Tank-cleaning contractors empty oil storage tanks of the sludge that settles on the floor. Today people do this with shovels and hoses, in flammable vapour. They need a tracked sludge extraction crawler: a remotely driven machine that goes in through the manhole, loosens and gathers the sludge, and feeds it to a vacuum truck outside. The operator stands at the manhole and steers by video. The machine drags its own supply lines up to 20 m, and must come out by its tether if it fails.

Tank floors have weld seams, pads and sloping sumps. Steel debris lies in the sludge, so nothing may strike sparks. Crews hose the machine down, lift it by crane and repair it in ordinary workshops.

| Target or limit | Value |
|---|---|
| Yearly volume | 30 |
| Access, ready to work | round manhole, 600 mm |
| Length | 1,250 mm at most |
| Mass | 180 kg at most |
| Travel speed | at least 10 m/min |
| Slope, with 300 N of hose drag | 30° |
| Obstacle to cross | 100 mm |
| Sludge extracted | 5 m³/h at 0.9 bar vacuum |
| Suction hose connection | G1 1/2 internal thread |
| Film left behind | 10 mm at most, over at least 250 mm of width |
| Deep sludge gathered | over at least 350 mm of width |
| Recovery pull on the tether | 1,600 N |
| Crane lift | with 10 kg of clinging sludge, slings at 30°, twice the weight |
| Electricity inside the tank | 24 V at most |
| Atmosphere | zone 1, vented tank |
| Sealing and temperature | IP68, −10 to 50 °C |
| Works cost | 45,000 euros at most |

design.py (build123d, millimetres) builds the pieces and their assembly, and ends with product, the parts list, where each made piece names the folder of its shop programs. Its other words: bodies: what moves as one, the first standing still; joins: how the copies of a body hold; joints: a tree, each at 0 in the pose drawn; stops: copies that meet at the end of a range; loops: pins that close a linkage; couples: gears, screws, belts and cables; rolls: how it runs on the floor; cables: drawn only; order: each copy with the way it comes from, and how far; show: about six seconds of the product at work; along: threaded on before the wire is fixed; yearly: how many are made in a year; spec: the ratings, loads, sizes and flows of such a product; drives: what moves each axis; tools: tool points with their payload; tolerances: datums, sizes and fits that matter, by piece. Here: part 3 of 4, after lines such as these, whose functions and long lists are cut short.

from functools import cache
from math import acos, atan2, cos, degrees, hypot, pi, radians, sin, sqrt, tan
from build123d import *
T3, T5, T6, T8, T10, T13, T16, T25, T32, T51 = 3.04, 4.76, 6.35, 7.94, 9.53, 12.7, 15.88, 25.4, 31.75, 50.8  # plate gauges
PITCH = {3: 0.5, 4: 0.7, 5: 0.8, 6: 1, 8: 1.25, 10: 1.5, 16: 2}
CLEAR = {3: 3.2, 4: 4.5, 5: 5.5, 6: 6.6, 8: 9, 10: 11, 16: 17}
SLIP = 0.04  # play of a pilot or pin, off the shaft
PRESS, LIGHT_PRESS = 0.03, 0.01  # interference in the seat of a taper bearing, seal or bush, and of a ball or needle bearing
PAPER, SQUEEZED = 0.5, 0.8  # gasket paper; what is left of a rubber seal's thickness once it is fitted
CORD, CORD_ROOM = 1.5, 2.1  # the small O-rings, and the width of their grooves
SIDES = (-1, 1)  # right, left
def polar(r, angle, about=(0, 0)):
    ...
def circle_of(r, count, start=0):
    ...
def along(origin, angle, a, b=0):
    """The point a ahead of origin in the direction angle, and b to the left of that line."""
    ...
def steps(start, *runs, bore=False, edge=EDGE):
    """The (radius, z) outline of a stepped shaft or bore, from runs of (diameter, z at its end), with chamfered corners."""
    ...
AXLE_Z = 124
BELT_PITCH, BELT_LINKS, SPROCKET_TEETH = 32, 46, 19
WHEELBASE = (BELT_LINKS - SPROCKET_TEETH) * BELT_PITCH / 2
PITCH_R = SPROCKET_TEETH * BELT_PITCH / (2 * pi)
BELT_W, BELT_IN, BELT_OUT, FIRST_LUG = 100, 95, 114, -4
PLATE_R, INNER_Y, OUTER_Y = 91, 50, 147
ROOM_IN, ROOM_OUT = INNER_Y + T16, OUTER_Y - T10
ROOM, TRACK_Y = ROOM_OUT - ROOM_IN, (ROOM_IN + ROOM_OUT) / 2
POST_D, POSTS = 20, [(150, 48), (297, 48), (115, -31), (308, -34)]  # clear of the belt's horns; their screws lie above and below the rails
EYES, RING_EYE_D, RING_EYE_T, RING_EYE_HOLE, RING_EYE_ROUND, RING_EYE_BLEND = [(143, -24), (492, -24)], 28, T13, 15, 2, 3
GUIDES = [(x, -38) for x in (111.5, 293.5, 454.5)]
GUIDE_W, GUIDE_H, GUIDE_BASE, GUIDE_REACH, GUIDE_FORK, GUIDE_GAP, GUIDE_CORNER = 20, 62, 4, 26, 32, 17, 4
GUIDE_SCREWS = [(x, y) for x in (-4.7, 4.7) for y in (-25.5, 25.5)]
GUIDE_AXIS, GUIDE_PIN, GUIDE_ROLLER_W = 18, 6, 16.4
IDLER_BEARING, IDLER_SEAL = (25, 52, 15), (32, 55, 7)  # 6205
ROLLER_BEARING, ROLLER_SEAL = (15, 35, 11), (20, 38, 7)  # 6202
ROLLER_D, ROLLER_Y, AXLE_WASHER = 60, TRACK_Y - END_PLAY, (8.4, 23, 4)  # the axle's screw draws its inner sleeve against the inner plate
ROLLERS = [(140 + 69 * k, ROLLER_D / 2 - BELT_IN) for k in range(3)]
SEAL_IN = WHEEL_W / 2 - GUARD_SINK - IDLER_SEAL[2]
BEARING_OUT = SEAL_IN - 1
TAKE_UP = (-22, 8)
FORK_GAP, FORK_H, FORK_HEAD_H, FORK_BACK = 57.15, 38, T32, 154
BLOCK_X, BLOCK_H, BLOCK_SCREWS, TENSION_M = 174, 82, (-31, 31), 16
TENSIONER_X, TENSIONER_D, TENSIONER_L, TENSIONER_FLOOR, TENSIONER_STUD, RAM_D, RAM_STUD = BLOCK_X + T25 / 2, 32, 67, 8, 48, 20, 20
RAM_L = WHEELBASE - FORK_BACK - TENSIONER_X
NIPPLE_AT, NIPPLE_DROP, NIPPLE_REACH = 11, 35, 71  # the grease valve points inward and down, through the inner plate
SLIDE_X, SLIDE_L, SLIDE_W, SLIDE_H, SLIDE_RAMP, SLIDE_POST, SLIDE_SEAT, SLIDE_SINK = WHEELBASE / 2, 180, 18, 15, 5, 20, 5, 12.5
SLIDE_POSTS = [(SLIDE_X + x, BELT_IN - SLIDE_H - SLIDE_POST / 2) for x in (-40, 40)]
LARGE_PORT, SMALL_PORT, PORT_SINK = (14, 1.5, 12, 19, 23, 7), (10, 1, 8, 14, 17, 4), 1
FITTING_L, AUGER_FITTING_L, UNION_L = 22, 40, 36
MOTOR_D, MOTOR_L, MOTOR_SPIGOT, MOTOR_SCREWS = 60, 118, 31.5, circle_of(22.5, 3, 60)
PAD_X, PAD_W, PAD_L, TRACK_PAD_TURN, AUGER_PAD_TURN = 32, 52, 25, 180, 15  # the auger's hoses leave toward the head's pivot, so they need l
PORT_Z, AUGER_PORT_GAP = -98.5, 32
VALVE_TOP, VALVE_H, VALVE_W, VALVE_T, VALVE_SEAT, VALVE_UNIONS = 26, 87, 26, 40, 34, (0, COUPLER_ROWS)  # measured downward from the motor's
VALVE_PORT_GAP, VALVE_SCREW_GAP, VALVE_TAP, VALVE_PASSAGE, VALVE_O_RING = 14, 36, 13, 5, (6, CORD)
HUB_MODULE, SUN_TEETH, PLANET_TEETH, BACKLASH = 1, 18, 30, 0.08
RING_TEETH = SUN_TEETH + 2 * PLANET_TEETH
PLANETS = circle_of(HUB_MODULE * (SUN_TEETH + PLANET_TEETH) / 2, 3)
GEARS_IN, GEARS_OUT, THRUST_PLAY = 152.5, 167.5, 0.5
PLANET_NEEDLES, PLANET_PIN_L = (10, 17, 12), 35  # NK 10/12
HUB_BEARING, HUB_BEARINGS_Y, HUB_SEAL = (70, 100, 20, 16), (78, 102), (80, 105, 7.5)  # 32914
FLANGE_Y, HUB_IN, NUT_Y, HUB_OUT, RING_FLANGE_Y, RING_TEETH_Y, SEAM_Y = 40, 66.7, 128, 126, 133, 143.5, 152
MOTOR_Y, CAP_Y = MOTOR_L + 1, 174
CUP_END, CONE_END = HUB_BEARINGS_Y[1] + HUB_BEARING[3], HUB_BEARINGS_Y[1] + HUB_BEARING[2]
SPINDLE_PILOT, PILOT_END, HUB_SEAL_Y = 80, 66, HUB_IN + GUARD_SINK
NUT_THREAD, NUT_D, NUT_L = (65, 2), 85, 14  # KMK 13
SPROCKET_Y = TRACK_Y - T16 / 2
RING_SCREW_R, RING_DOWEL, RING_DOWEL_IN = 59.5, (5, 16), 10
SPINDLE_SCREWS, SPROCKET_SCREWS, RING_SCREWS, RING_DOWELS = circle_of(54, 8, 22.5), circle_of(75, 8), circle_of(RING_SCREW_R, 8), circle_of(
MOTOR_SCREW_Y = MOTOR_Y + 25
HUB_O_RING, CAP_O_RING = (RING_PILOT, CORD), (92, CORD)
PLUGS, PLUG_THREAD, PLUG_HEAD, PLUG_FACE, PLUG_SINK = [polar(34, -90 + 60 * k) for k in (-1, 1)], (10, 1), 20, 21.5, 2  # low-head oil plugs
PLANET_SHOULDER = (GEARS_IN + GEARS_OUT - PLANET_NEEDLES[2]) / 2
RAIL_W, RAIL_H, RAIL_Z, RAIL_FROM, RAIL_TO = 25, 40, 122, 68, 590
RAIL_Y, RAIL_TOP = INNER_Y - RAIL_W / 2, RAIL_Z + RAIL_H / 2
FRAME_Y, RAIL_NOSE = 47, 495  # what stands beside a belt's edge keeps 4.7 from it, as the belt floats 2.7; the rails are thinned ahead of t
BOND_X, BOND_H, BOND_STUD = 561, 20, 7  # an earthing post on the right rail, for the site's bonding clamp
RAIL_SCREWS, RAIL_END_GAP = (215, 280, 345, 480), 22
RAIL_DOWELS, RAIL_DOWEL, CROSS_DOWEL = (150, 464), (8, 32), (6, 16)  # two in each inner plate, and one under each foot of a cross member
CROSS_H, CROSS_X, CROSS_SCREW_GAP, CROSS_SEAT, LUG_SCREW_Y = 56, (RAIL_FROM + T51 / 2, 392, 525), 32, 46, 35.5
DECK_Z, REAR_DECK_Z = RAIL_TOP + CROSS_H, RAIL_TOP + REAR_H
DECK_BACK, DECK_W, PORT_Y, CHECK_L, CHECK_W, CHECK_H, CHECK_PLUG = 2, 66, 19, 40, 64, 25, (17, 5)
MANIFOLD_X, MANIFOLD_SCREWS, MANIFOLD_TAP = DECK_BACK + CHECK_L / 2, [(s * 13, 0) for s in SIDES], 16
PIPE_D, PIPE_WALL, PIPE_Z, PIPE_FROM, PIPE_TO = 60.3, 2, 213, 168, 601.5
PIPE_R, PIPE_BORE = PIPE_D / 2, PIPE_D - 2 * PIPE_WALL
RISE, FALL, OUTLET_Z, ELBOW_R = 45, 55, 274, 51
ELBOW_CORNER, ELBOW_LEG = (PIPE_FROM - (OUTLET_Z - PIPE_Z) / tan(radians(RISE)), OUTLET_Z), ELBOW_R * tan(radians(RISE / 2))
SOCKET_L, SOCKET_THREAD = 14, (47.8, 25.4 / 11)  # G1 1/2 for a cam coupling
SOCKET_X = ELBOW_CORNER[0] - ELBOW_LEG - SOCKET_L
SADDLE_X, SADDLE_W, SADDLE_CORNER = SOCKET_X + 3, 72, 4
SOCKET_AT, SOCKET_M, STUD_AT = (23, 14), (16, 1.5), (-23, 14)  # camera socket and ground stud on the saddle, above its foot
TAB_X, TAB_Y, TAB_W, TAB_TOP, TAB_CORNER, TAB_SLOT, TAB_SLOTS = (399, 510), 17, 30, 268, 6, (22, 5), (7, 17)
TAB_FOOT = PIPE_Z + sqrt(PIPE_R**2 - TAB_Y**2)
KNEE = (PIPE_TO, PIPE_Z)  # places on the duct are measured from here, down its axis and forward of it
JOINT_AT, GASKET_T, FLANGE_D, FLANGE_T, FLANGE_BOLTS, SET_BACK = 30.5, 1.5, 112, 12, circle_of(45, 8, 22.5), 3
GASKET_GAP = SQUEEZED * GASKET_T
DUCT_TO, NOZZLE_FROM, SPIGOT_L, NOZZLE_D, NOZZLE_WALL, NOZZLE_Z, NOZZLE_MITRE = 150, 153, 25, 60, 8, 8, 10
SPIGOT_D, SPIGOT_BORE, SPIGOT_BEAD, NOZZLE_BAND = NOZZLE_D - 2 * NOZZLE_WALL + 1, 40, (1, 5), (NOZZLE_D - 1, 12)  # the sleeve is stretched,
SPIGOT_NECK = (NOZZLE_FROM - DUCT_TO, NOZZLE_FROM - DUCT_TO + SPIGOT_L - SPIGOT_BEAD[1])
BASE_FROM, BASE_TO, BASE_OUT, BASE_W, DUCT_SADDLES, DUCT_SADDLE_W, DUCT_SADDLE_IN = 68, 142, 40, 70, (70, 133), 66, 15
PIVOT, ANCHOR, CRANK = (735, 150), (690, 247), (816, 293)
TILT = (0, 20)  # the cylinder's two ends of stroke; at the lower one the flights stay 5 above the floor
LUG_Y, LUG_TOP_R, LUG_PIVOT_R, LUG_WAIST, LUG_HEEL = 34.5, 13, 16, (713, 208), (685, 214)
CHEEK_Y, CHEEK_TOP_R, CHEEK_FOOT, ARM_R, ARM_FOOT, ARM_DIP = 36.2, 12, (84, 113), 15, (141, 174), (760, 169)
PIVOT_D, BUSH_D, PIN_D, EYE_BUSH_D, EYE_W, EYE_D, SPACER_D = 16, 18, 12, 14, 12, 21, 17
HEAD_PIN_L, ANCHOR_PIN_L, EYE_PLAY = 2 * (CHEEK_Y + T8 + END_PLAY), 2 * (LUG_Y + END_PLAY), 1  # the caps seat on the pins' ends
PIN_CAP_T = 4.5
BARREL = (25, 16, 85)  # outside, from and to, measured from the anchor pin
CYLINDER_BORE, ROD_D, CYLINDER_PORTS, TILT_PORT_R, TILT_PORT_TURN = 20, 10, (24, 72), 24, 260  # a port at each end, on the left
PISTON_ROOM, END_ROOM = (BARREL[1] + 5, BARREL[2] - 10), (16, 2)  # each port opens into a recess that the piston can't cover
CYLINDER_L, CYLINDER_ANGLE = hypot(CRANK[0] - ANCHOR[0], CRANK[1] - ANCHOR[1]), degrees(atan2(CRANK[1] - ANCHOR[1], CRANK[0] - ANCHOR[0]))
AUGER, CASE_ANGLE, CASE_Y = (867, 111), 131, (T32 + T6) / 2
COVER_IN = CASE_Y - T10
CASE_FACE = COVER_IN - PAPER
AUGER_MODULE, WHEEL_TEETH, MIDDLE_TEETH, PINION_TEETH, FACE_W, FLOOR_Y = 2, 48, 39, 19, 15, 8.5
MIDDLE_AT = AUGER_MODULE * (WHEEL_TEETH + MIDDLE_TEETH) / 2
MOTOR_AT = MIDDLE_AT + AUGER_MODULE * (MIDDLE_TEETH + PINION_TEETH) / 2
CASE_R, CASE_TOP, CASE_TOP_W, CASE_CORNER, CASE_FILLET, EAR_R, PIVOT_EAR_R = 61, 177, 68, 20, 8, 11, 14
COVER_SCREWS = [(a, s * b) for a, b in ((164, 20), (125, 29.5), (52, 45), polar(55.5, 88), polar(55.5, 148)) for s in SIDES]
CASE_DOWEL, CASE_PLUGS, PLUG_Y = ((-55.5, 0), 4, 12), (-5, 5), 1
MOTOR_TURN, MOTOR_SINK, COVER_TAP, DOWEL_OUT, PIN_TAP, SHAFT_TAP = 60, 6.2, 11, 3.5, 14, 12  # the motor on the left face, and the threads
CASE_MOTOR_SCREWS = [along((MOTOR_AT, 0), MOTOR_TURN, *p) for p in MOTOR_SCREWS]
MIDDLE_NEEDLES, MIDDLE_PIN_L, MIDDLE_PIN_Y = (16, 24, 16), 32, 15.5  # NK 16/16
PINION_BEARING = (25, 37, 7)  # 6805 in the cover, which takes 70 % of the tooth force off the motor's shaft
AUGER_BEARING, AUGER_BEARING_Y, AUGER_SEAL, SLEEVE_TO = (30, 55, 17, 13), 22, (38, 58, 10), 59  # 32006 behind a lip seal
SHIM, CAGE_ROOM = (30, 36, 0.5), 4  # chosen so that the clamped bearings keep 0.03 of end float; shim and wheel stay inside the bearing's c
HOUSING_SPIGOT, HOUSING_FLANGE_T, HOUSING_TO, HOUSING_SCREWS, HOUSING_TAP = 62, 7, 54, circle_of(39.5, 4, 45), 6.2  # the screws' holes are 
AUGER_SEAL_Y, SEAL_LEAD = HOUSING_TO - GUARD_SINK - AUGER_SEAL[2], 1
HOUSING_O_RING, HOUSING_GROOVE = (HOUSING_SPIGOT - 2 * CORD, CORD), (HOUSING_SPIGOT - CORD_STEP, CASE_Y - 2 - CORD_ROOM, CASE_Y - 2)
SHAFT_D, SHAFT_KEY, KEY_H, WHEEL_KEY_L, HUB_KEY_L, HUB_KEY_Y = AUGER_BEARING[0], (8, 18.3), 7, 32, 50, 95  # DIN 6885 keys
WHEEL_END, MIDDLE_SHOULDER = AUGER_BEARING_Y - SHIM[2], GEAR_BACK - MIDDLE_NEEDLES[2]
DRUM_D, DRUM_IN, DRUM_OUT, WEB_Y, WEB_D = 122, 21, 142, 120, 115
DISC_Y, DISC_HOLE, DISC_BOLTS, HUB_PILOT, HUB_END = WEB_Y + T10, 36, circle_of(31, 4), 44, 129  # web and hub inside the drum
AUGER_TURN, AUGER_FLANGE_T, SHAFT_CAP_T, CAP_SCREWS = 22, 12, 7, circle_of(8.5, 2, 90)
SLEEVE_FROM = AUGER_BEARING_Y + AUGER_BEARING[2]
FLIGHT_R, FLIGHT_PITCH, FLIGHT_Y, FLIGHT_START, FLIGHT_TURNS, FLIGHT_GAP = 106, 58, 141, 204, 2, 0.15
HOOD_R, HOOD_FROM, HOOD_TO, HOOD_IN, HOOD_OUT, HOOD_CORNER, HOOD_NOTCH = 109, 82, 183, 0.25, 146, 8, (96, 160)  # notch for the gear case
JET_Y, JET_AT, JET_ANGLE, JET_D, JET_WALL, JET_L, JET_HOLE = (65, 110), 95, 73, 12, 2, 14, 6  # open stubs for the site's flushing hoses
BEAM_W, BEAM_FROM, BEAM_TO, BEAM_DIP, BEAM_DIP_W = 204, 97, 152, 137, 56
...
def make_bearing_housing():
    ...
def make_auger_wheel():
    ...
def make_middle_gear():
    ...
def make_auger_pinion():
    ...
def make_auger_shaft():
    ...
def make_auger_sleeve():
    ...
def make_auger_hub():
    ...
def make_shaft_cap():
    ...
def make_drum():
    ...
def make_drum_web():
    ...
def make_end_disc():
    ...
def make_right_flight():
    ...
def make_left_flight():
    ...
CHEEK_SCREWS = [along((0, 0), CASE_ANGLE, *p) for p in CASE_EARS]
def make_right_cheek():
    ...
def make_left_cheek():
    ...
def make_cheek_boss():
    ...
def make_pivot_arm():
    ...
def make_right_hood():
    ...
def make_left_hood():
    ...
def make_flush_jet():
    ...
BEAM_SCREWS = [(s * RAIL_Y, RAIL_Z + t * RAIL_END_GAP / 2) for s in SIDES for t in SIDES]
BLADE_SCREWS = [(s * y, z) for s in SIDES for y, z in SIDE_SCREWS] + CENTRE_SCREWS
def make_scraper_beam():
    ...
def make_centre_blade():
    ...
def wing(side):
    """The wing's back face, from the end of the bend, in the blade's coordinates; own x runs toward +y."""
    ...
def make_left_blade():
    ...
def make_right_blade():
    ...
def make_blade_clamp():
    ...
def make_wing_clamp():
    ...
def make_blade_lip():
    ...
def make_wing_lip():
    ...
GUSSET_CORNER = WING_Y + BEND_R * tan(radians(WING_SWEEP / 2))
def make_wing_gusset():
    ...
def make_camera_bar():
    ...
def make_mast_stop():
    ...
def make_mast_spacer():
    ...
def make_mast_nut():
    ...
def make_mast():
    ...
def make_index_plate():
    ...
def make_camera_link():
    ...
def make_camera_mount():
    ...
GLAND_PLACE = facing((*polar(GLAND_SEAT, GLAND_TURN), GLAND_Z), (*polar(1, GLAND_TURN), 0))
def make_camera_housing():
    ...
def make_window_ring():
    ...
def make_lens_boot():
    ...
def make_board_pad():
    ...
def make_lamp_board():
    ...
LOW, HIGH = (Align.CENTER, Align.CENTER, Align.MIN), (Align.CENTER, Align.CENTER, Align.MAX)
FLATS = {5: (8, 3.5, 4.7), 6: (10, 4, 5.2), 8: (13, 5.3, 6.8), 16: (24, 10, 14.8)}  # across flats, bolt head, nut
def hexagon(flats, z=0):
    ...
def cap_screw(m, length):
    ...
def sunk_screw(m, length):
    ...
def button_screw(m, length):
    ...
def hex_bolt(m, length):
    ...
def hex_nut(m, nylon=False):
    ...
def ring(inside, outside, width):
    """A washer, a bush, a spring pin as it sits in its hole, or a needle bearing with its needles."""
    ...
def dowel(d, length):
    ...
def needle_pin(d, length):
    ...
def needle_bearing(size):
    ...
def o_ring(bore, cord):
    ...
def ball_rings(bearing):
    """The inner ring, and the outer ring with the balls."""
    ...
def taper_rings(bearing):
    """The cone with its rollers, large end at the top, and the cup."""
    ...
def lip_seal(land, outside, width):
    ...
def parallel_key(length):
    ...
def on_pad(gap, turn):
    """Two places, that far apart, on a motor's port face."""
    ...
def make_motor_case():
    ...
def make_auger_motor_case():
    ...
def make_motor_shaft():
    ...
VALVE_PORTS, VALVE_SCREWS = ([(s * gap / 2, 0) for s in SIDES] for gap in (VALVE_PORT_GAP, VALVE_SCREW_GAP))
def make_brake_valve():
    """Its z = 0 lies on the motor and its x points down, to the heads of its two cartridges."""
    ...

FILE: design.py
def check_ports(end):
    """On the front (1) or the back (-1)."""
    return [facing((end * CHECK_L / 2, s * PORT_Y, -CHECK_H / 2), (end, 0, 0)) for s in SIDES]


@cache
def make_check_valve():
    """Its z = 0 lies under the deck; the plugs at its sides hold the two poppets."""
    with BuildPart() as valve:
        Box(CHECK_L, CHECK_W, CHECK_H, align=HIGH)
        for s in SIDES:
            extrude(facing((0, s * CHECK_W / 2, -CHECK_H / 2), (0, s, 0)) * hexagon(CHECK_PLUG[0]), CHECK_PLUG[1])
        with Locations(*check_ports(-1), *check_ports(1)):
            Hole(SMALL_PORT[0] / 2, port_depth(SMALL_PORT))
        with Locations(*check_ports(1)):
            Hole(SMALL_PORT[5] / 2)
        with Locations(*MANIFOLD_SCREWS):
            Hole(CLEAR[6] / 2)
    return valve.part


def port_stud(port, *runs):
    """A fitting with its stud; the ring that seals it lies in the face of its hexagon."""
    thread_d, _, stud_l, flats, _, bore = port
    with BuildPart() as stud:
        revolve(half_section(steps(-stud_l, (thread_d, 0), *runs)), Axis.Z)
        extrude(hexagon(flats), flats / 2)
        Hole(bore / 2)
    return stud.part


@cache
def make_hose_fitting():
    return port_stud(SMALL_PORT, (11, FITTING_L))


@cache
def make_auger_hose_fitting():
    return port_stud(LARGE_PORT, (17, AUGER_FITTING_L))


def coupler_nipple(port, d):
    return port_stud(port, (d, UNION_L - 11), (d - 2, UNION_L - 7), (d, UNION_L))


@cache
def make_tether_union():
    return coupler_nipple(LARGE_PORT, 16.1)  # ISO 16028, size 6.3


@cache
def make_tilt_union():
    return coupler_nipple(SMALL_PORT, 11.6)  # flat face, size 5


@cache
def make_hose_clip():
    """The hoses run along x."""
    r = CLIP_D / 2 + 2
    with BuildPart() as clip:
        with BuildSketch():
            Circle(CLIP_W / 2)
            Rectangle(CLIP_W, CLIP_OUT, align=(Align.CENTER, Align.MIN))
        extrude(amount=CLIP_T)
        with BuildSketch(Plane.YZ):
            with Locations((CLIP_OUT, r + 0.2)):
                Circle(r)
                Circle(CLIP_D / 2, mode=Mode.SUBTRACT)
        extrude(amount=CLIP_W / 2, both=True)
        Hole(5.3 / 2)
    return clip.part


@cache
def make_nozzle_clamp():
    d, width = NOZZLE_BAND
    with BuildPart() as clamp:
        revolve(ring_section(d, d + 1.6, width), Axis.Z)
        with Locations((0, -d / 2 - 0.6, width / 2)):
            Box(22, 10, width, align=(Align.CENTER, Align.MAX, Align.CENTER))
        extrude(facing((-11, -d / 2 - 6, width / 2), (-1, 0, 0)) * hexagon(7), 6)
    return clamp.part


@cache
def make_index_pin():
    with BuildPart() as pin:
        revolve(half_section(steps(-INDEX_PIN_L, (INDEX_PIN - SLIP, 0), (7, 2), (5, 8), (10, 12))), Axis.Z)
    return pin.part


@cache
def make_tensioner_barrel():
    with BuildPart() as barrel:
        revolve(half_section(steps(-TENSIONER_STUD, (TENSION_M, 0), (TENSIONER_D, TENSIONER_L))), Axis.Z)
        with Locations(facing((0, 0, NIPPLE_AT), (1, 0, 0))):
            add(plain_turned(steps(0, (10, NIPPLE_REACH - 8), (4.5, NIPPLE_REACH - 5), (6.5, NIPPLE_REACH))))
        with Locations((0, 0, TENSIONER_FLOOR)):
            Cylinder(RAM_D / 2 + 0.05, TENSIONER_L, align=LOW, mode=Mode.SUBTRACT)
    return barrel.part


@cache
def make_tensioner_ram():
    return plain_turned(steps(TENSIONER_FLOOR - TAKE_UP[0] + 0.5, (RAM_D, RAM_L), (TENSION_M, RAM_L + RAM_STUD)))


@cache
def make_oil_plug():
    with BuildPart() as plug:
        revolve(half_section(steps(-4, (PLUG_THREAD[0], 0), (PLUG_HEAD, PLUG_SINK), edge=0.3)), Axis.Z)
        extrude(hexagon(5, PLUG_SINK), -4, mode=Mode.SUBTRACT)
    return plug.part


@cache
def make_locknut():
    with BuildPart() as nut:
        revolve(ring_section(NUT_THREAD[0], NUT_D, NUT_L), Axis.Z)
        with PolarLocations(NUT_D / 2, 4):
            Box(6, 7, 2 * NUT_L, mode=Mode.SUBTRACT)
    return nut.part


@cache
def make_pivot_bush():
    return plain_turned(steps(-T8, (BUSH_D + PRESS, 0), (24, 1), edge=0), steps(-T8, (PIVOT_D, 1), bore=True, edge=0.3))


@cache
def make_elbow():
    with BuildPart() as elbow:
        with BuildSketch():
            Circle(PIPE_R)
            Circle(PIPE_BORE / 2, mode=Mode.SUBTRACT)
        revolve(axis=Axis((-ELBOW_R, 0, 0), (0, -1, 0)), revolution_arc=RISE)
    return elbow.part


def cylinder_eye(z):
    with BuildSketch(Plane.XZ) as eye:
        with Locations((0, z)):
            Circle(EYE_D / 2)
    return eye.sketch


TILT_PORTS = [facing((*polar(TILT_PORT_R, TILT_PORT_TURN), z), (*polar(1, TILT_PORT_TURN), 0)) for z in CYLINDER_PORTS]


@cache
def make_cylinder_barrel():
    d, first, last = BARREL
    with BuildPart() as barrel:
        revolve(half_section(steps(7.5, (14, first), (d, last - 16), (d - 1.5, last - 14), (d + 1, last - 4), (d - 5, last))), Axis.Z)
        extrude(cylinder_eye(0), EYE_W / 2, both=True)
        with Locations(*[(0, s * (EYE_W / 2 + 5), 0) for s in SIDES]):
            Box(EYE_D, 10, EYE_D, mode=Mode.SUBTRACT)
        with Locations(Rot(90, 0, 0)):
            Hole(EYE_BUSH_D / 2)
        with Locations(*TILT_PORTS):
            Cylinder(SMALL_PORT[3] / 2, TILT_PORT_R, align=HIGH)
            Cylinder(SMALL_PORT[0] / 2, port_depth(SMALL_PORT), align=HIGH, mode=Mode.SUBTRACT)
        start, end = PISTON_ROOM
        revolve(half_section(steps(start - END_ROOM[1], (END_ROOM[0], start), (CYLINDER_BORE, end), (END_ROOM[0], end + END_ROOM[1]), (ROD_D + 0.1, last), edge=0)), Axis.Z, mode=Mode.SUBTRACT)
        with Locations(*[facing((0, 0, z), (*polar(1, TILT_PORT_TURN), 0)) for z in (start - 0.3, end + 0.3)]):
            Cylinder(3 / 2, TILT_PORT_R - 1, align=LOW, mode=Mode.SUBTRACT)
    return barrel.part


def cylinder_length(tilt):
    """Between its pins, with the head tilted up by that angle."""
    return hypot(*(a - b for a, b in zip(along(PIVOT, tilt, *from_pivot(CRANK)), ANCHOR)))


STROKE = (cylinder_length(TILT[1]) - CYLINDER_L, cylinder_length(TILT[0]) - CYLINDER_L)


@cache
def make_cylinder_rod():
    piston, crown = (end - travel for end, travel in zip(PISTON_ROOM, STROKE))
    with BuildPart() as rod:
        revolve(half_section(steps(piston, (CYLINDER_BORE - 0.1, crown), (ROD_D, CYLINDER_L - 7.5), edge=0)), Axis.Z)
        extrude(cylinder_eye(CYLINDER_L), EYE_W / 2, both=True)
        with Locations(Location((0, 0, CYLINDER_L), (90, 0, 0))):
            Hole(EYE_BUSH_D / 2)
    return rod.part


@cache
def make_circlip():
    """As it sits in its groove, with the gap toward x."""
    lugs = [polar((CIRCLIP_D - CIRCLIP_LUG) / 2, s * degrees(atan2(CIRCLIP_GAP + CIRCLIP_LUG, CIRCLIP_D - CIRCLIP_LUG))) for s in SIDES]
    with BuildPart() as circlip:
        with BuildSketch():
            Circle(CIRCLIP_D / 2)
            with Locations(((CIRCLIP_BACK - CIRCLIP_END) / 2, 0)):
                Circle((CIRCLIP_D - CIRCLIP_BACK - CIRCLIP_END) / 2, mode=Mode.SUBTRACT)
            with Locations(*lugs):
                Circle(CIRCLIP_LUG / 2 - 0.1)
                Circle(CIRCLIP_HOLE / 2, mode=Mode.SUBTRACT)
            Rectangle(CIRCLIP_D, CIRCLIP_GAP, align=(Align.MIN, Align.CENTER), mode=Mode.SUBTRACT)
        extrude(amount=CIRCLIP_T)
    return circlip.part


@cache
def make_camera_module():
    """Its z = 0 is the back of its flange, and it looks down."""
    with BuildPart() as module:
        Box(*MODULE, align=HIGH)
        Box(*MODULE_FLANGE, align=HIGH)
        revolve(half_section(steps(RING_T + LENS_GAP - CAMERA_ROOF, (LENS_D, 1 - MODULE[2]))), Axis.Z)
        with Locations(*MODULE_SCREWS):
            Hole(CLEAR[3] / 2, MODULE_FLANGE[2])
    return module.part


@cache
def make_earth_post():
    with BuildPart() as post:
        extrude(hexagon(FLATS[5][0]), BOND_H)
        Cylinder(5 / 2, BOND_STUD, align=HIGH)
        with Locations((0, 0, BOND_H)):
            Hole(5 / 2, BOND_H / 2)
    return post.part


@cache
def make_gland():
    with BuildPart() as gland:
        revolve(half_section([(6, -GLAND_STUD), (6, 5.5), (8.3, 5.5), (8.3, 16), (7.9, 17), (6, 22)]), Axis.Z)
        extrude(hexagon(15), 3.5)
        Hole(6 / 2)
    return gland.part


@cache
def make_camera_socket():
    return plain_turned(steps(-T10, (16, 0), (20, 3), (15, 14)))


@cache
def make_aerial_base():
    """Its z = 0 is the top of its head, which has two holes for a pin spanner."""
    d, height = AERIAL_HEAD
    with BuildPart() as base:
        revolve(half_section(steps(-height - AERIAL_STUD, (AERIAL_M, -height), (d, 0), edge=0.3)), Axis.Z)
        Hole(WHIP_D / 2)
        with Locations(*circle_of(d / 2 - 2.5, 2)):
            Hole(1, height - 0.5)
    return base.part


@cache
def make_aerial():
    with BuildPart() as aerial:
        with BuildLine(Plane.XZ) as whip:
            ThreePointArc(*AERIAL)
        with BuildSketch(Plane(whip.line @ 0, z_dir=whip.line % 0)):
            Circle(WHIP_D / 2 - 0.02)
        sweep(path=whip.line)
        with Locations((0, 0, 0.5)):
            Cylinder(WHIP_D / 2, AERIAL_HEAD[1] + AERIAL_STUD + 0.5, align=HIGH)
    return aerial.part


# ================================================================ places
def axle(side, at, y=0, turn=0):
    """Own z along an axle at (x, z), outward on that side from y; own x turned up from forward."""
    dx, dz = polar(1, turn)
    return Location(Plane((at[0], side * y, at[1]), x_dir=(dx, 0, dz), z_dir=(0, side, 0)))


def upright(side, y, thickness, at=(0, 0), turn=0):
    """A plate that is drawn in side view, from y outward on that side."""
    return axle(-1, at, y if side < 0 else -y - thickness, turn)


def lengthwise(at, angle, y=0):
    """Own z in the side view's direction angle, own x square to it and upward, own y to the right."""
    (dx, dz), (ux, uz) = polar(1, angle), polar(1, angle + 90)
    return Location(Plane((at[0], y, at[1]), x_dir=(ux, 0, uz), z_dir=(dx, 0, dz)))


def lifted(point):
    return (point[0], AXLE_Z + point[1])


def on_duct(s):
    return lengthwise(along(KNEE, -FALL, s), -FALL)


def crosswise(x, y=0, z=0):
    """Own x toward the left, own y up, own z forward."""
    return Location(Plane((x, y, z), x_dir=(0, 1, 0), z_dir=(1, 0, 0)))


def up(z):
    return Pos(0, 0, z)


FLIP = Rot(180, 0, 0)
SPROCKET_AXIS, IDLER_AXIS = lifted((0, 0)), lifted((WHEELBASE, 0))
RING_TURN = 180 / RING_TEETH
SPROCKET_TURN = 90 - degrees((FIRST_LUG - BELT_PITCH / 2) / PITCH_R)
HUB_TURN = RING_TURN + 360 / RING_TEETH * round((SPROCKET_TURN - RING_TURN) * RING_TEETH / 360)
drives = [axle(s, SPROCKET_AXIS) for s in SIDES]
hubs = [axle(s, SPROCKET_AXIS, 0, SPROCKET_TURN) for s in SIDES]
MESH_TURN = SPROCKET_TURN - HUB_TURN  # the gears stand as far from their plain mesh as the sprocket asks
planet_places = [axle(s, along(SPROCKET_AXIS, 0, x, -s * y), 0, 180 / PLANET_TEETH + MESH_TURN * RING_TEETH / PLANET_TEETH) for s in SIDES for x, y in PLANETS]
suns = [axle(s, SPROCKET_AXIS, 0, -MESH_TURN * RING_TEETH / SUN_TEETH) for s in SIDES]
idlers = [axle(s, IDLER_AXIS, TRACK_Y) for s in SIDES]
rollers = [axle(s, lifted(p), ROLLER_Y) for s in SIDES for p in ROLLERS]
guides = [axle(s, lifted(p), OUTER_Y) for s in SIDES for p in GUIDES]
tensioners = [lengthwise(lifted((TENSIONER_X, 0)), 0, s * TRACK_Y) * Rot(0, 0, s * (90 + NIPPLE_DROP)) for s in SIDES]
slide_seats = [Pos(x, s * TRACK_Y, AXLE_Z + BELT_IN - SLIDE_H + SLIDE_SEAT) for s in SIDES for x, _ in SLIDE_POSTS]
crosses = [Pos(x, 0, RAIL_TOP) for x in CROSS_X]
case = axle(-1, AUGER, 0, CASE_ANGLE)
augers = [axle(s, AUGER, 0, AUGER_TURN) for s in SIDES]
MIDDLE_AXIS, PINION_AXIS = polar(MIDDLE_AT, CASE_ANGLE, AUGER), polar(MOTOR_AT, CASE_ANGLE, AUGER)
MIDDLE_TURN = CASE_ANGLE + 180 + 180 / MIDDLE_TEETH - (AUGER_TURN - CASE_ANGLE) * WHEEL_TEETH / MIDDLE_TEETH
PINION_TURN = CASE_ANGLE + 180 + 180 / PINION_TEETH - (MIDDLE_TURN - CASE_ANGLE) * MIDDLE_TEETH / PINION_TEETH
motors = [place * up(MOTOR_Y) for place in drives] + [axle(-1, PINION_AXIS, -CASE_Y - PAPER, CASE_ANGLE + MOTOR_TURN)]
motor_shafts = [place * up(MOTOR_Y) for place in suns] + [axle(-1, PINION_AXIS, -CASE_Y - PAPER, PINION_TURN)]
valves = [Location(Plane((-PAD_X, s * (MOTOR_Y + PORT_Z), AXLE_Z), x_dir=(0, 0, -1), z_dir=(-1, 0, 0))) for s in SIDES]
check_valve = Pos(MANIFOLD_X, 0, REAR_DECK_Z)
manifold = check_valve * up(-CHECK_H)
hose_clip = Location((RAIL_TO + BEAM_T / 2, CLIP_Y, BEAM_TO), (0, 0, CLIP_TURN))
pin_ends = [axle(s, at, length / 2) for at, length in ((PIVOT, HEAD_PIN_L), (CRANK, HEAD_PIN_L), (ANCHOR, ANCHOR_PIN_L)) for s in SIDES]
cylinder = lengthwise(ANCHOR, CYLINDER_ANGLE)
tilt_fittings = [check_valve * port for port in check_ports(1)] + [cylinder * port for port in TILT_PORTS]
auger_fittings = [manifold * port for port in manifold_ports(1)] + [motors[2] * port for port in on_pad(AUGER_PORT_GAP, AUGER_PAD_TURN)]
unions = [valve * Pos(x, 0, VALVE_T) for valve in valves for x in VALVE_UNIONS] + [manifold * port for port in manifold_ports(-1)]
JOINT_FACE = FLANGE_T + GASKET_GAP / 2
bolt_ways = [1 if x > 0.8 * hypot(x, y) else -1 for x, y in FLANGE_BOLTS]  # the two at the front go in from above
blade = crosswise(BLADE_X)
clamps = [blade * Pos(y, CLAMP_Z, BLADE_T) for y in (-SIDE_CLAMP_Y, 0, SIDE_CLAMP_Y)]
wing_clamps = [blade * wing(s) * Pos(s * WING_CLAMP_AT, CLAMP_Z, BLADE_T) for s in SIDES]
housing_seats = [axle(s, AUGER, CASE_Y + HOUSING_FLANGE_T, CASE_ANGLE) * Pos(p) for s in SIDES for p in HOUSING_SCREWS]
plug_seats = [case * facing((CASE_TOP, b, -PLUG_Y), (1, 0, 0)) for b in CASE_PLUGS]
saddle = crosswise(SADDLE_X, 0, REAR_DECK_Z + T6)
LINK_ANGLE = MAST_ANGLE + INDEX_SET
INDEX_Y = T13 / 2 + T5
index_bolts = [along(INDEX, MAST_ANGLE, *p) for p in [*INDEX_BOLTS, (0, 0)]]
INDEX_PIN_AT = along(INDEX, LINK_ANGLE, -INDEX_R)
index_pin = axle(1, INDEX_PIN_AT, INDEX_Y)
camera = Pos(INDEX[0], 0, INDEX[1]) * Rot(0, -LINK_ANGLE, 0) * Pos(LINK_L + MOUNT[0] + CAMERA_FLAT, 0, -CAMERA_H / 2)


def both_ends(place, z):
    return [place * FLIP * up(z), place * up(z)]


if __name__ == "__main__":
    idler_rings, roller_rings, pinion_rings = ball_rings(IDLER_BEARING), ball_rings(ROLLER_BEARING), ball_rings(PINION_BEARING)
    hub_rings, auger_rings = taper_rings(HUB_BEARING), taper_rings(AUGER_BEARING)
    hub_bearings = [p for place in drives for p in (place * up(HUB_BEARINGS_Y[0] + HUB_BEARING[2]) * FLIP, place * up(HUB_BEARINGS_Y[1]))]
    idler_bearings = [p for place in idlers for p in both_ends(place, BEARING_OUT - IDLER_BEARING[2])]
    roller_bearings = [p for place in rollers for p in both_ends(place, BEARING_OUT - ROLLER_BEARING[2])]
    assembly = Compound(children=[
        # track frames
        *[upright(s, INNER_Y, T16, SPROCKET_AXIS) * make_inner_plate() for s in SIDES],  # Inner plate
        axle(-1, SPROCKET_AXIS, ROOM_OUT) * make_right_side_plate(),  # Right side plate-1
        axle(-1, SPROCKET_AXIS, -ROOM_OUT) * make_left_side_plate(),  # Left side plate-1
        *[axle(s, lifted(p), ROOM_IN) * make_plate_post() for s in SIDES for p in POSTS],  # Plate post
        *[axle(s, lifted(p), INNER_Y) * FLIP * cap_screw(10, 30) for s in SIDES for p in POSTS],  # Post screw
        *[Pos(0, s * TRACK_Y, AXLE_Z) * make_belt() for s in SIDES],  # Track belt
        *[axle(s, lifted(p), OUTER_Y) * Rot(0, -90, 0) * up(-RING_EYE_T / 2) * make_lifting_eye() for s in SIDES for p in EYES],  # Lifting eye
        *[place * make_guide_bracket() for place in guides],  # Guide bracket
        *[place * Pos(*p, GUIDE_BASE) * sunk_screw(4, 12) for place in guides for p in GUIDE_SCREWS],  # Guide screw
        *[place * facing((0, -GUIDE_ROLLER_W / 2, GUIDE_AXIS), (0, 1, 0)) * make_guide_roller() for place in guides],  # Guide roller
        *[place * facing((0, -GUIDE_FORK / 2, GUIDE_AXIS), (0, 1, 0)) * ring(0.6 * GUIDE_PIN, GUIDE_PIN + 0.08, GUIDE_FORK) for place in guides],  # Guide pin
        # planetary hubs
        *[place * make_spindle() for place in drives],  # Spindle
        *[place * Pos(*p, FLANGE_Y) * FLIP * button_screw(10, 25) for place in drives for p in SPINDLE_SCREWS],  # Spindle screw
        *[place * make_motor_case() for place in motors[:2]],  # Motor case
        *[place * make_motor_shaft() for place in motor_shafts[:2]],  # Motor shaft
        *[place * make_motor_gasket() for place in motors],  # Motor gasket
        *[place * Pos(*p, MOTOR_SCREW_Y) * cap_screw(6, 35) for place in drives for p in MOTOR_SCREWS],  # Track motor screw, thread lock
        *[place * make_brake_valve() for place in valves],  # Counterbalance valve
        *[place * Pos(*p, SQUEEZED * CORD / 2) * o_ring(*VALVE_O_RING) for place in valves for p in VALVE_PORTS],  # Valve O-ring
        *[place * Pos(*p, VALVE_SEAT) * cap_screw(6, 45) for place in valves for p in VALVE_SCREWS],  # Valve screw
        *[place * up(HUB_BEARINGS_Y[0]) * FLIP * make_hub_sleeve() for place in drives],  # Hub sleeve
        *[place * up(HUB_BEARINGS_Y[0] - CORD_ROOM / 2) * o_ring(HUB_BEARING[0], CORD) for place in drives],  # Spindle O-ring
        *[place * make_drive_hub() for place in hubs],  # Drive hub
        *[place * hub_rings[0] for place in hub_bearings],  # Hub bearing cone
        *[place * hub_rings[1] for place in hub_bearings],  # Hub bearing cup
        *[place * up(HUB_SEAL_Y) * lip_seal(*HUB_SEAL) for place in hubs],  # Hub seal
        *[place * up(CONE_END) * make_nut_spacer() for place in drives],  # Nut spacer
        *[place * up(NUT_Y) * make_locknut() for place in drives],  # Bearing locknut
        *[place * up(SPROCKET_Y) * make_sprocket() for place in hubs],  # Sprocket
        *[place * Pos(*p, SPROCKET_Y + T16) * cap_screw(8, 25) for place in hubs for p in SPROCKET_SCREWS],  # Sprocket screw, thread lock
        *[place * up(HUB_OUT - CORD_ROOM / 2) * o_ring(*HUB_O_RING) for place in hubs],  # Hub O-ring
        *[place * Pos(*p, HUB_OUT - RING_DOWEL_IN) * dowel(*RING_DOWEL) for place in hubs for p in RING_DOWELS],  # Ring dowel
        *[place * make_ring_gear() for place in hubs],  # Ring gear
        *[place * Pos(*p, RING_FLANGE_Y) * sunk_screw(5, 16) for place in hubs for p in RING_SCREWS],  # Ring screw, thread lock
        *[place * make_sun_coupling() for place in suns],  # Sun coupling
        *[place * make_sun_gear() for place in suns],  # Sun gear
        *[place * make_planet_gear() for place in planet_places],  # Planet gear
        *[place * up(PLANET_SHOULDER) * needle_bearing(PLANET_NEEDLES) for place in planet_places],  # Planet needle bearing
        *[place * up(GEARS_OUT - PLANET_PIN_L) * needle_pin(PLANET_NEEDLES[0], PLANET_PIN_L) for place in planet_places],  # Planet pin
        *[place * up(SEAM_Y + 1.05) * o_ring(*CAP_O_RING) for place in hubs],  # Cap O-ring
        *[axle(s, SPROCKET_AXIS, 0, 90 * (1 + s)) * make_drive_cap() for s in SIDES],  # Drive cap
        *[axle(s, SPROCKET_AXIS, 0, 90 * (1 + s)) * Pos(*p, CAP_Y - PLUG_SINK) * make_oil_plug() for s in SIDES for p in PLUGS],  # Oil plug
        # idlers and tensioners
        *[place * make_idler() for place in idlers],  # Idler
        *[place * idler_rings[0] for place in idler_bearings],  # Idler bearing inner ring
        *[place * idler_rings[1] for place in idler_bearings],  # Idler bearing outer ring
        *[p * lip_seal(*IDLER_SEAL) for place in idlers for p in both_ends(place, SEAL_IN)],  # Idler seal
        *[p * make_idler_sleeve() for place in idlers for p in both_ends(place, BEARING_OUT)],  # Idler sleeve

        *[p * o_ring(IDLER_BEARING[0], CORD) for place in idlers for p in both_ends(place, BEARING_OUT + CORD_ROOM / 2)],  # Idler O-ring
        *[place * up(IDLER_BEARING[2] - BEARING_OUT) * make_idler_spacer() for place in idlers],  # Idler spacer
        *[axle(s, IDLER_AXIS) * make_idler_axle() for s in SIDES],  # Idler axle
        *[p * make_fork_arm() for place in idlers for p in both_ends(place, FORK_GAP / 2)],  # Fork arm
        *[place * Pos(T51 / 2 - FORK_BACK, 0) * make_fork_head() for place in idlers],  # Fork head
        *[axle(s, lifted((BLOCK_X, 0)), ROOM_IN) * make_tension_block() for s in SIDES],  # Tension block
        *[axle(s, lifted((BLOCK_X, z)), INNER_Y) * FLIP * cap_screw(10, 30) for s in SIDES for z in BLOCK_SCREWS],  # Block screw
        *[place * make_tensioner_barrel() for place in tensioners],  # Tensioner barrel
        *[place * make_tensioner_ram() for place in tensioners],  # Tensioner ram
        *[place * FLIP * up(T25) * ring(17, 30, 3) for place in tensioners],  # Tensioner washer
        *[place * FLIP * up(T25 + 3) * hex_nut(TENSION_M) for place in tensioners],  # Tensioner nut
        # rollers and slides
        *[place * make_track_roller() for place in rollers],  # Track roller
        *[place * roller_rings[0] for place in roller_bearings],  # Roller bearing inner ring
        *[place * roller_rings[1] for place in roller_bearings],  # Roller bearing outer ring
        *[p * lip_seal(*ROLLER_SEAL) for place in rollers for p in both_ends(place, SEAL_IN)],  # Roller seal
        *[p * make_roller_sleeve() for place in rollers for p in both_ends(place, BEARING_OUT)],  # Roller sleeve
        *[p * o_ring(ROLLER_BEARING[0], CORD) for place in rollers for p in both_ends(place, BEARING_OUT + CORD_ROOM / 2)],  # Roller O-ring
        *[place * make_roller_axle() for place in rollers],  # Roller axle
        *[place * up(INNER_Y - ROLLER_Y) * FLIP * ring(*AXLE_WASHER) for place in rollers],  # Axle washer
        *[place * up(INNER_Y - ROLLER_Y - AXLE_WASHER[2]) * FLIP * cap_screw(8, 25) for place in rollers],  # Axle screw
        *[axle(s, lifted(p), ROOM_IN) * make_slide_post() for s in SIDES for p in SLIDE_POSTS],  # Slide post
        *[axle(s, lifted(p), INNER_Y) * FLIP * cap_screw(8, 30) for s in SIDES for p in SLIDE_POSTS],  # Slide post screw
        *[Pos(SLIDE_X, s * TRACK_Y, AXLE_Z + BELT_IN - SLIDE_H) * make_belt_slide() for s in SIDES],  # Belt slide
        *[place * ring(6.4, 12, 1.6) for place in slide_seats],  # Slide washer
        *[place * up(1.6) * cap_screw(6, 20) for place in slide_seats],  # Slide screw
        # centre frame
        *[Pos(0, s * RAIL_Y, RAIL_Z) * make_rail() for s in SIDES],  # Rail
        *[axle(s, (x, RAIL_Z), INNER_Y - RAIL_W) * FLIP * cap_screw(10, 40) for s in SIDES for x in RAIL_SCREWS],  # Rail screw
        *[axle(s, (x, RAIL_Z), ROOM_IN - RAIL_DOWEL[1]) * dowel(*RAIL_DOWEL) for s in SIDES for x in RAIL_DOWELS],  # Rail dowel
        *[place * Pos(*p, -CROSS_DOWEL[1] / 2) * dowel(*CROSS_DOWEL) for p in CROSS_PINS for place in crosses],  # Cross dowel
        crosses[0] * make_rear_member(),  # Rear member-1
        *[place * make_cross_member() for place in crosses[1:]],  # Cross member
        *[place * Pos(x, s * RAIL_Y, CROSS_SEAT) * cap_screw(8, 60) for s in SIDES for place in crosses for x in (-CROSS_SCREW_GAP / 2, CROSS_SCREW_GAP / 2)],  # Cross screw
        Pos(BOND_X, -RAIL_Y, RAIL_TOP) * make_earth_post(),  # Earth post-1
        Pos(BOND_X, -RAIL_Y, RAIL_TOP + BOND_H) * button_screw(5, 8),  # Earth screw-1
        # oil lines
        manifold * make_hose_manifold(),  # Hose manifold-1
        check_valve * make_check_valve(),  # Pilot check valve-1
        *[check_valve * Pos(*p, T6) * sunk_screw(6, 45) for p in MANIFOLD_SCREWS],  # Manifold screw
        *[place * make_hose_fitting() for place in tilt_fittings],  # Hose fitting
        *[place * make_auger_hose_fitting() for place in auger_fittings],  # Auger hose fitting
        *[place * make_tether_union() for place in unions],  # Tether union
        *[check_valve * port * make_tilt_union() for port in check_ports(-1)],  # Tilt union
        hose_clip * make_hose_clip(),  # Hose clip-1
        hose_clip * up(CLIP_T) * hex_bolt(5, 10),  # Clip screw-1
        # suction line
        lengthwise((PIPE_FROM, PIPE_Z), 0) * make_main_pipe(),  # Main pipe-1
        lengthwise(polar(ELBOW_LEG, -RISE, ELBOW_CORNER), -RISE) * make_riser(),  # Riser-1
        lengthwise((SOCKET_X + SOCKET_L, OUTLET_Z), 0) * make_elbow(),  # Elbow-1
        lengthwise((SOCKET_X, OUTLET_Z), 0) * make_hose_socket(),  # Hose socket-1
        on_duct(0) * make_pipe_stub(),  # Pipe stub-1
        *[on_duct(s) * make_pipe_flange() for s in (JOINT_AT - JOINT_FACE, JOINT_AT + GASKET_GAP / 2)],  # Pipe flange
        on_duct(JOINT_AT - GASKET_T / 2) * make_flange_gasket(),  # Flange gasket-1
        *[on_duct(JOINT_AT) * facing((*p, -way * JOINT_FACE), (0, 0, -way)) * hex_bolt(8, 35) for p, way in zip(FLANGE_BOLTS, bolt_ways)],  # Flange bolt
        *[on_duct(JOINT_AT) * facing((*p, way * JOINT_FACE), (0, 0, way)) * hex_nut(8, nylon=True) for p, way in zip(FLANGE_BOLTS, bolt_ways)],  # Flange nut
        saddle * make_rear_saddle(),  # Rear saddle-1
        Pos(CROSS_X[0], 0, REAR_DECK_Z) * make_saddle_foot(),  # Saddle foot-1
        axle(-1, (SADDLE_X, REAR_DECK_Z + T6), -T8 / 2) * make_tether_lug(),  # Tether lug-1
        saddle * Pos(SOCKET_AT) * FLIP * make_camera_socket(),  # Camera socket-1
        saddle * Pos(*STUD_AT, T10) * hex_bolt(6, 20),  # Ground stud-1
        saddle * Pos(STUD_AT) * FLIP * hex_nut(6),  # Ground nut-1
        *[Pos(x, s * LUG_SCREW_Y, DECK_Z + T6 * (s < 0)) * Rot(90 * (1 - s), 0, 0) * make_pipe_lug() for x in CROSS_X[1:] for s in SIDES],  # Pipe lug
        *[Pos(x, s * LUG_SCREW_Y, z + T6) * cap_screw(6, 20) for x, z in zip(CROSS_X, (REAR_DECK_Z, DECK_Z, DECK_Z)) for s in SIDES],  # Pipe screw
        *[upright(s, TAB_Y, T5, (x, TAB_FOOT)) * make_strap_tab() for x in TAB_X for s in SIDES],  # Strap tab
        on_duct(DUCT_FROM) * make_intake_duct(),  # Intake duct-1
        on_duct(NOZZLE_FROM) * make_intake_nozzle(),  # Intake nozzle-1
        on_duct(DUCT_TO) * make_nozzle_spigot(),  # Nozzle spigot-1
        on_duct(DUCT_TO + (sum(SPIGOT_NECK) - NOZZLE_BAND[1]) / 2) * make_nozzle_clamp(),  # Nozzle clamp-1
        *[on_duct(s) * make_duct_saddle() for s in DUCT_SADDLES],  # Duct saddle
        on_duct((BASE_FROM + BASE_TO) / 2) * Location((BASE_OUT, 0, 0), (0, 90, 0)) * make_lug_base(),  # Lug base-1
        *[upright(s, LUG_Y - T8, T8, PIVOT) * make_head_lug() for s in SIDES],  # Head lug
        # head tilt
        *[axle(s, PIVOT, LUG_Y) * make_pivot_bush() for s in SIDES],  # Pivot bush
        axle(-1, PIVOT) * make_pivot_pin(),  # Pivot pin-1
        axle(-1, CRANK) * make_crank_pin(),  # Crank pin-1
        axle(-1, ANCHOR) * make_anchor_pin(),  # Anchor pin-1
        *[place * make_pin_cap() for place in pin_ends],  # Pin cap
        *[place * up(PIN_CAP_T) * sunk_screw(6, 16) for place in pin_ends],  # Pin screw, thread lock
        *[axle(s, CRANK, EYE_W / 2 + EYE_PLAY) * make_crank_spacer() for s in SIDES],  # Crank spacer
        *[axle(s, ANCHOR, EYE_W / 2 + EYE_PLAY) * make_anchor_spacer() for s in SIDES],  # Anchor spacer
        cylinder * make_cylinder_barrel(),  # Cylinder barrel-1
        cylinder * make_cylinder_rod(),  # Cylinder rod-1
        *[axle(-1, at, -EYE_W / 2) * ring(PIN_D, EYE_BUSH_D + PRESS, EYE_W) for at in (ANCHOR, CRANK)],  # Eye bush
        # gear case
        case * make_gear_case(),  # Gear case-1
        case * up(CASE_FACE) * make_case_gasket(),  # Case gasket-1
        case * make_case_cover(),  # Case cover-1
        *[case * Pos(*p, CASE_Y) * sunk_screw(4, 16) for p in COVER_SCREWS],  # Cover screw
        case * Pos(*CASE_DOWEL[0], CASE_FACE + DOWEL_OUT - CASE_DOWEL[2]) * dowel(*CASE_DOWEL[1:]),  # Cover dowel-1
        *[place * ring(*SEALING_WASHER[5]) for place in plug_seats],  # Sealing washer
        *[place * up(SEALING_WASHER[5][2]) * button_screw(5, 8) for place in plug_seats],  # Grease plug
        *[case * Pos(*p, -FLOOR_Y - MOTOR_SINK) * cap_screw(6, 16) for p in CASE_MOTOR_SCREWS],  # Auger motor screw, thread lock
        motors[2] * make_auger_motor_case(),  # Auger motor case-1
        motor_shafts[2] * make_motor_shaft(),  # Auger motor shaft-1
        axle(-1, PINION_AXIS, 0, PINION_TURN) * make_auger_pinion(),  # Auger pinion-1
        axle(-1, PINION_AXIS, COVER_IN) * pinion_rings[0],  # Pinion bearing inner ring-1
        axle(-1, PINION_AXIS, COVER_IN) * pinion_rings[1],  # Pinion bearing outer ring-1
        axle(-1, MIDDLE_AXIS, 0, MIDDLE_TURN) * make_middle_gear(),  # Middle gear-1
        axle(-1, MIDDLE_AXIS, MIDDLE_SHOULDER) * needle_bearing(MIDDLE_NEEDLES),  # Middle needle bearing-1
        axle(-1, MIDDLE_AXIS, -MIDDLE_PIN_Y) * needle_pin(MIDDLE_NEEDLES[0], MIDDLE_PIN_L),  # Middle pin-1
        augers[0] * make_auger_wheel(),  # Auger wheel-1
        *[axle(s, AUGER, 0, CASE_ANGLE) * make_bearing_housing() for s in SIDES],  # Bearing housing
        *[place * up(sum(HOUSING_GROOVE[1:]) / 2) * o_ring(*HOUSING_O_RING) for place in augers],  # Housing O-ring
        *[place * cap_screw(5, 12) for place in housing_seats],  # Housing screw
        *[place * up(AUGER_BEARING_Y - SHIM[2]) * ring(*SHIM) for place in augers],  # Bearing shim
        *[place * up(AUGER_BEARING_Y) * auger_rings[0] for place in augers],  # Auger bearing cone
        *[place * up(AUGER_BEARING_Y) * auger_rings[1] for place in augers],  # Auger bearing cup
        *[place * up(AUGER_SEAL_Y) * lip_seal(*AUGER_SEAL) for place in augers],  # Auger seal
        # augers
        augers[0] * make_auger_shaft(),  # Auger shaft-1
        augers[0] * parallel_key(WHEEL_KEY_L),  # Wheel key-1
        *[place * up(HUB_KEY_Y) * parallel_key(HUB_KEY_L) for place in augers],  # Hub key
        *[place * up(SLEEVE_FROM) * make_auger_sleeve() for place in augers],  # Auger sleeve
        *[place * up(SLEEVE_FROM + CORD_ROOM / 2) * o_ring(SHAFT_D, CORD) for place in augers],  # Shaft O-ring
        *[place * make_auger_hub() for place in augers],  # Auger hub
        *[place * up(HUB_END) * make_shaft_cap() for place in augers],  # Shaft cap
        *[place * Pos(*p, HUB_END + SHAFT_CAP_T) * sunk_screw(6, 16) for place in augers for p in CAP_SCREWS],  # Shaft screw, thread lock
        *[place * make_drum() for place in augers],  # Drum
        *[place * up(WEB_Y) * make_drum_web() for place in augers],  # Drum web
        *[axle(1, AUGER, FLIGHT_PITCH * k - FLIGHT_Y, FLIGHT_START) * make_right_flight() for k in range(FLIGHT_TURNS)],  # Right flight
        *[axle(-1, AUGER, FLIGHT_PITCH * k - FLIGHT_Y, FLIGHT_START) * make_left_flight() for k in range(FLIGHT_TURNS)],  # Left flight
        *[place * up(DISC_Y) * make_end_disc() for place in augers],  # End disc
        *[place * Pos(*p, DISC_Y + T6) * hex_bolt(8, 25) for place in augers for p in DISC_BOLTS],  # Drum bolt, thread lock
        # hood
        axle(-1, AUGER) * make_right_hood(),  # Right hood-1
        axle(-1, AUGER) * make_left_hood(),  # Left hood-1
        axle(-1, AUGER, CHEEK_Y) * make_right_cheek(),  # Right cheek-1
        axle(-1, AUGER, -CHEEK_Y) * make_left_cheek(),  # Left cheek-1
        *[upright(s, CHEEK_Y, T8, AUGER) * make_pivot_arm() for s in SIDES],  # Pivot arm
        *[lengthwise(polar(HOOD_R + T3, JET_AT, AUGER), JET_ANGLE, s * y) * make_flush_jet() for s in SIDES for y in JET_Y],  # Flush jet
        *[axle(-1, along(AUGER, 0, *p), CASE_Y) * make_cheek_boss() for p in CHEEK_SCREWS],  # Cheek boss
        *[axle(1, along(AUGER, 0, *p), CASE_Y) * make_cheek_spacer() for p in CHEEK_SCREWS],  # Cheek spacer
        *[axle(1, along(AUGER, 0, *p), CHEEK_Y + T8) * sunk_screw(8, 75) for p in CHEEK_SCREWS],  # Cheek screw
        # scraper
        crosswise(RAIL_TO) * make_scraper_beam(),  # Scraper beam-1
        *[blade * Pos(p) * sunk_screw(8, 25) for p in BEAM_SCREWS],  # Beam screw
        blade * make_right_blade(),  # Right blade-1
        blade * make_centre_blade(),  # Centre blade-1
        blade * make_left_blade(),  # Left blade-1
        *[blade * Pos(*p, BLADE_T) * button_screw(4, 16) for p in BLADE_SCREWS],  # Blade screw
        *[Location(Plane((BLADE_X + BLADE_T, s * GUSSET_CORNER, GUSSET_Z + s * BLADE_T / 2), x_dir=(0, s, 0), z_dir=(0, 0, -s))) * make_wing_gusset() for s in SIDES],  # Wing gusset
        *[place * up((LIP_GAP - LIP_T) / 2) * make_blade_lip() for place in clamps],  # Blade lip
        *[place * up(LIP_GAP) * make_blade_clamp() for place in clamps],  # Blade clamp
        wing_clamps[0] * up((LIP_GAP + LIP_T) / 2) * Rot(0, 180, 0) * make_wing_lip(),  # Wing lip-1
        wing_clamps[1] * up((LIP_GAP - LIP_T) / 2) * make_wing_lip(),  # Wing lip-2
        *[place * up(LIP_GAP) * make_wing_clamp() for place in wing_clamps],  # Wing clamp
        *[place * Pos(*p, LIP_GAP + T3) * button_screw(LIP_SCREW, 10) for place in clamps for p in CLAMP_SCREWS],  # Clamp screw, thread lock
        *[place * Pos(*p, LIP_GAP + T3) * button_screw(LIP_SCREW, 10) for place in wing_clamps for p in WING_SCREWS],  # Wing screw, thread lock
        # camera arm
        *[upright(s, FRAME_Y - T6, T6, MAST_HINGE) * make_camera_bar() for s in SIDES],  # Camera bar
        axle(-1, along(MAST_HINGE, 0, *STOP_AT)) * make_mast_stop(),  # Mast stop-1
        axle(-1, MAST_HINGE, T13 / 2) * make_mast_nut(),  # Mast nut-1
        axle(1, MAST_HINGE, T13 / 2) * make_mast_spacer(),  # Mast spacer-1
        *[axle(s, MAST_HINGE, FRAME_Y) * ring(*LOCK_WASHER) for s in SIDES],  # Mast lock washer
        axle(-1, MAST_HINGE, FRAME_Y + LOCK_WASHER[2]) * button_screw(8, 20),  # Mast nut screw-1
        axle(1, MAST_HINGE, FRAME_Y + LOCK_WASHER[2]) * cap_screw(8, 70),  # Mast clamp screw-1
        axle(-1, MAST_HINGE, -T13 / 2, MAST_ANGLE) * make_mast(),  # Mast-1
        *[upright(s, T13 / 2, T5, INDEX, MAST_ANGLE) * make_index_plate() for s in SIDES],  # Index plate
        *[axle(-1, p, INDEX_Y) * button_screw(5, 30) for p in index_bolts],  # Index bolt
        axle(1, INDEX, INDEX_Y) * ring(*INDEX_SPRING),  # Index spring washer-1
        *[axle(1, p, INDEX_Y + t) * hex_nut(5, nylon=True) for p, t in zip(index_bolts, (0, 0, INDEX_SPRING[2]))],  # Index nut
        index_pin * make_index_pin(),  # Index pin-1
        axle(-1, INDEX, -T13 / 2, LINK_ANGLE) * make_camera_link(),  # Camera link-1
        # camera
        camera * Pos(-CAMERA_FLAT - MOUNT[0], 0, CAMERA_H / 2) * make_camera_mount(),  # Camera mount-1
        camera * make_camera_housing(),  # Camera housing-1
        camera * make_window_ring(),  # Window ring-1
        camera * up(RING_T - SQUEEZED * CORD / 2) * o_ring(*WINDOW_O_RING),  # Window O-ring-1
        camera * up(RING_LIP) * plain_turned(steps(0, (GLASS_D, GLASS_T))),  # Window-1
        camera * up(CIRCLIP_Z) * make_circlip(),  # Window circlip-1
        camera * up(CAMERA_ROOF) * make_camera_module(),  # Camera module-1
        *[camera * Pos(*p, CAMERA_ROOF - MODULE_FLANGE[2]) * FLIP * cap_screw(3, 8) for p in MODULE_SCREWS],  # Module screw, thread lock
        camera * up((BOARD_Z + LEDGE_Z - PAD_T) / 2) * make_board_pad(),  # Board pad-1
        camera * up(BOARD_Z) * FLIP * make_lamp_board(),  # Lamp board-1
        *[camera * Pos(*p, BOARD_Z - BOARD_T) * FLIP * button_screw(3, 8) for p in BOARD_POSTS],  # Board screw, thread lock
        camera * up(RING_T - LENS_GAP) * make_lens_boot(),  # Lens boot-1
        camera * GLAND_PLACE * make_gland(),  # Cable gland-1
        camera * up(CAMERA_H + NECK_H - AERIAL_SEAT[1]) * ring(*SEALING_WASHER[AERIAL_M]),  # Aerial washer-1
        camera * up(CAMERA_H + NECK_H) * make_aerial_base(),  # Aerial base-1
        camera * up(CAMERA_H + NECK_H) * make_aerial(),  # Aerial-1
    ])


# ================================================================ product
STAINLESS, BRONZE, ALLOY, GEAR_STEEL = "stainless steel 316", "phosphor bronze", "alloy steel 42CrMo4", "case-hardening steel 16MnCr5"
RED, COPPER, PALE = "#e0393c paint", "copper", "#d4d4d2 rubber"
FORWARD, BACK, LEFT, RIGHT, ABOVE, BELOW = [1, 0, 0], [-1, 0, 0], [0, 1, 0], [0, -1, 0], [0, 0, 1], [0, 0, -1]
HANDS = ("right", "left")


def made(material, *names, finish=None, **more):
    return {name: {"folder": name.lower().replace(" ", "_"), "material": material, "finish": finish or material, **more} for name in names}


def standard(size, *names):
    return {name: {"bought": size, "finish": STAINLESS} for name in names}


def bought(name, grams, material=STAINLESS, finish=None, threads=()):
    return {"bought": name, "grams": grams, "material": material, "finish": finish or material, "threads": list(threads)}


def spot(place, *point):
    return [round(v, 2) for v in (place * Pos(*point)).position]


def way(place, *direction):
    return [round(v, 5) for v in (place * Pos(*direction)).position - place.position]


def thread(male, d, pitch, start, end, place=Pos()):
    return {"male": male, "d": d, "pitch": pitch, "from": spot(place, 0, 0, start), "to": spot(place, 0, 0, end)}


def lot(name, count, k=0):
    """The k-th lot of that many copies; the right side has the first."""
    return [f"{name}-{count * k + n + 1}" for n in range(count)]


def one(name, k=0):
    return f"{name}-{k + 1}"


def lots(k, counts):
    return [copy for name, count in counts.items() for copy in lot(name, count, k)]


def side_view(point, y=0):
    return [round(point[0], 3), y, round(point[1], 3)]


def stud_thread(port):
    return [thread(True, *port[:2], 0, -port[2])]


def port_threads(port, places):
    return [thread(False, *port[:2], 0, -port_depth(port), place) for place in places]


MOTOR_THREADS = [thread(False, 6, PITCH[6], 0, -14, Pos(p)) for p in MOTOR_SCREWS]
MOTOR_NAME, AUGER_MOTOR_NAME = (f"hydraulic orbital motor 40 cm3, 45 Nm, 140 bar, {MOTOR_L} long, {ports}" for ports in ("with a valve face", "with side ports M14 x 1.5"))
AERIAL_NAME = "whip aerial on a potted flameproof feed-through M10, Ex db, with blocking capacitor and coaxial lead"
CYLINDER_NAME = f"hydraulic cylinder {CYLINDER_BORE}/{ROD_D} x {STROKE[1] - STROKE[0]:.0f}, stainless, 140 bar"

TENSIONER_NAME = f"grease track tensioner, ram {RAM_D}, stroke {TAKE_UP[1] - TAKE_UP[0]}, with fill and bleed valve, stainless"
pieces = {
    **made(STAINLESS, "Inner plate", "Right side plate", "Left side plate", "Lifting eye", "Plate post", "Guide bracket", "Idler spacer", "Idler axle", "Fork arm",
           "Tension block", "Roller axle", "Slide post", "Rail", "Hose manifold", "Cross member", "Rear member", "Main pipe", "Riser", "Pipe stub", "Pipe flange",
           "Rear saddle", "Saddle foot", "Tether lug", "Pipe lug", "Strap tab", "Intake duct", "Nozzle spigot", "Duct saddle", "Lug base", "Head lug", "Pin cap",
           "Crank spacer", "Anchor spacer", "Gear case", "Case cover", "Bearing housing", "Auger shaft", "Auger hub", "Shaft cap", "End disc",
           "Cheek spacer", "Scraper beam", "Right blade", "Centre blade", "Left blade",
           "Wing gusset", "Blade clamp", "Wing clamp", "Camera bar", "Mast stop", "Mast nut", "Mast spacer", "Mast", "Index plate", "Camera link", "Camera mount", "Hose socket"),
    **made(STAINLESS, "Fork head", threads=[thread(False, TENSION_M, PITCH[TENSION_M], -T51 / 2, T51 / 2, Rot(0, 90, 0))]),
    **made(STAINLESS, "Camera housing", threads=[thread(False, *WINDOW_THREAD, 0, WINDOW_RELIEF[1])]),
    **made(STAINLESS, "Window ring", threads=[thread(True, *WINDOW_THREAD, 0, RING_T - SQUEEZED * CORD)]),  # screwed home with thread lock
    **made("stainless steel 420", "Pivot pin", "Crank pin", "Anchor pin", "Hub sleeve", "Idler sleeve", "Roller sleeve", "Auger sleeve"),
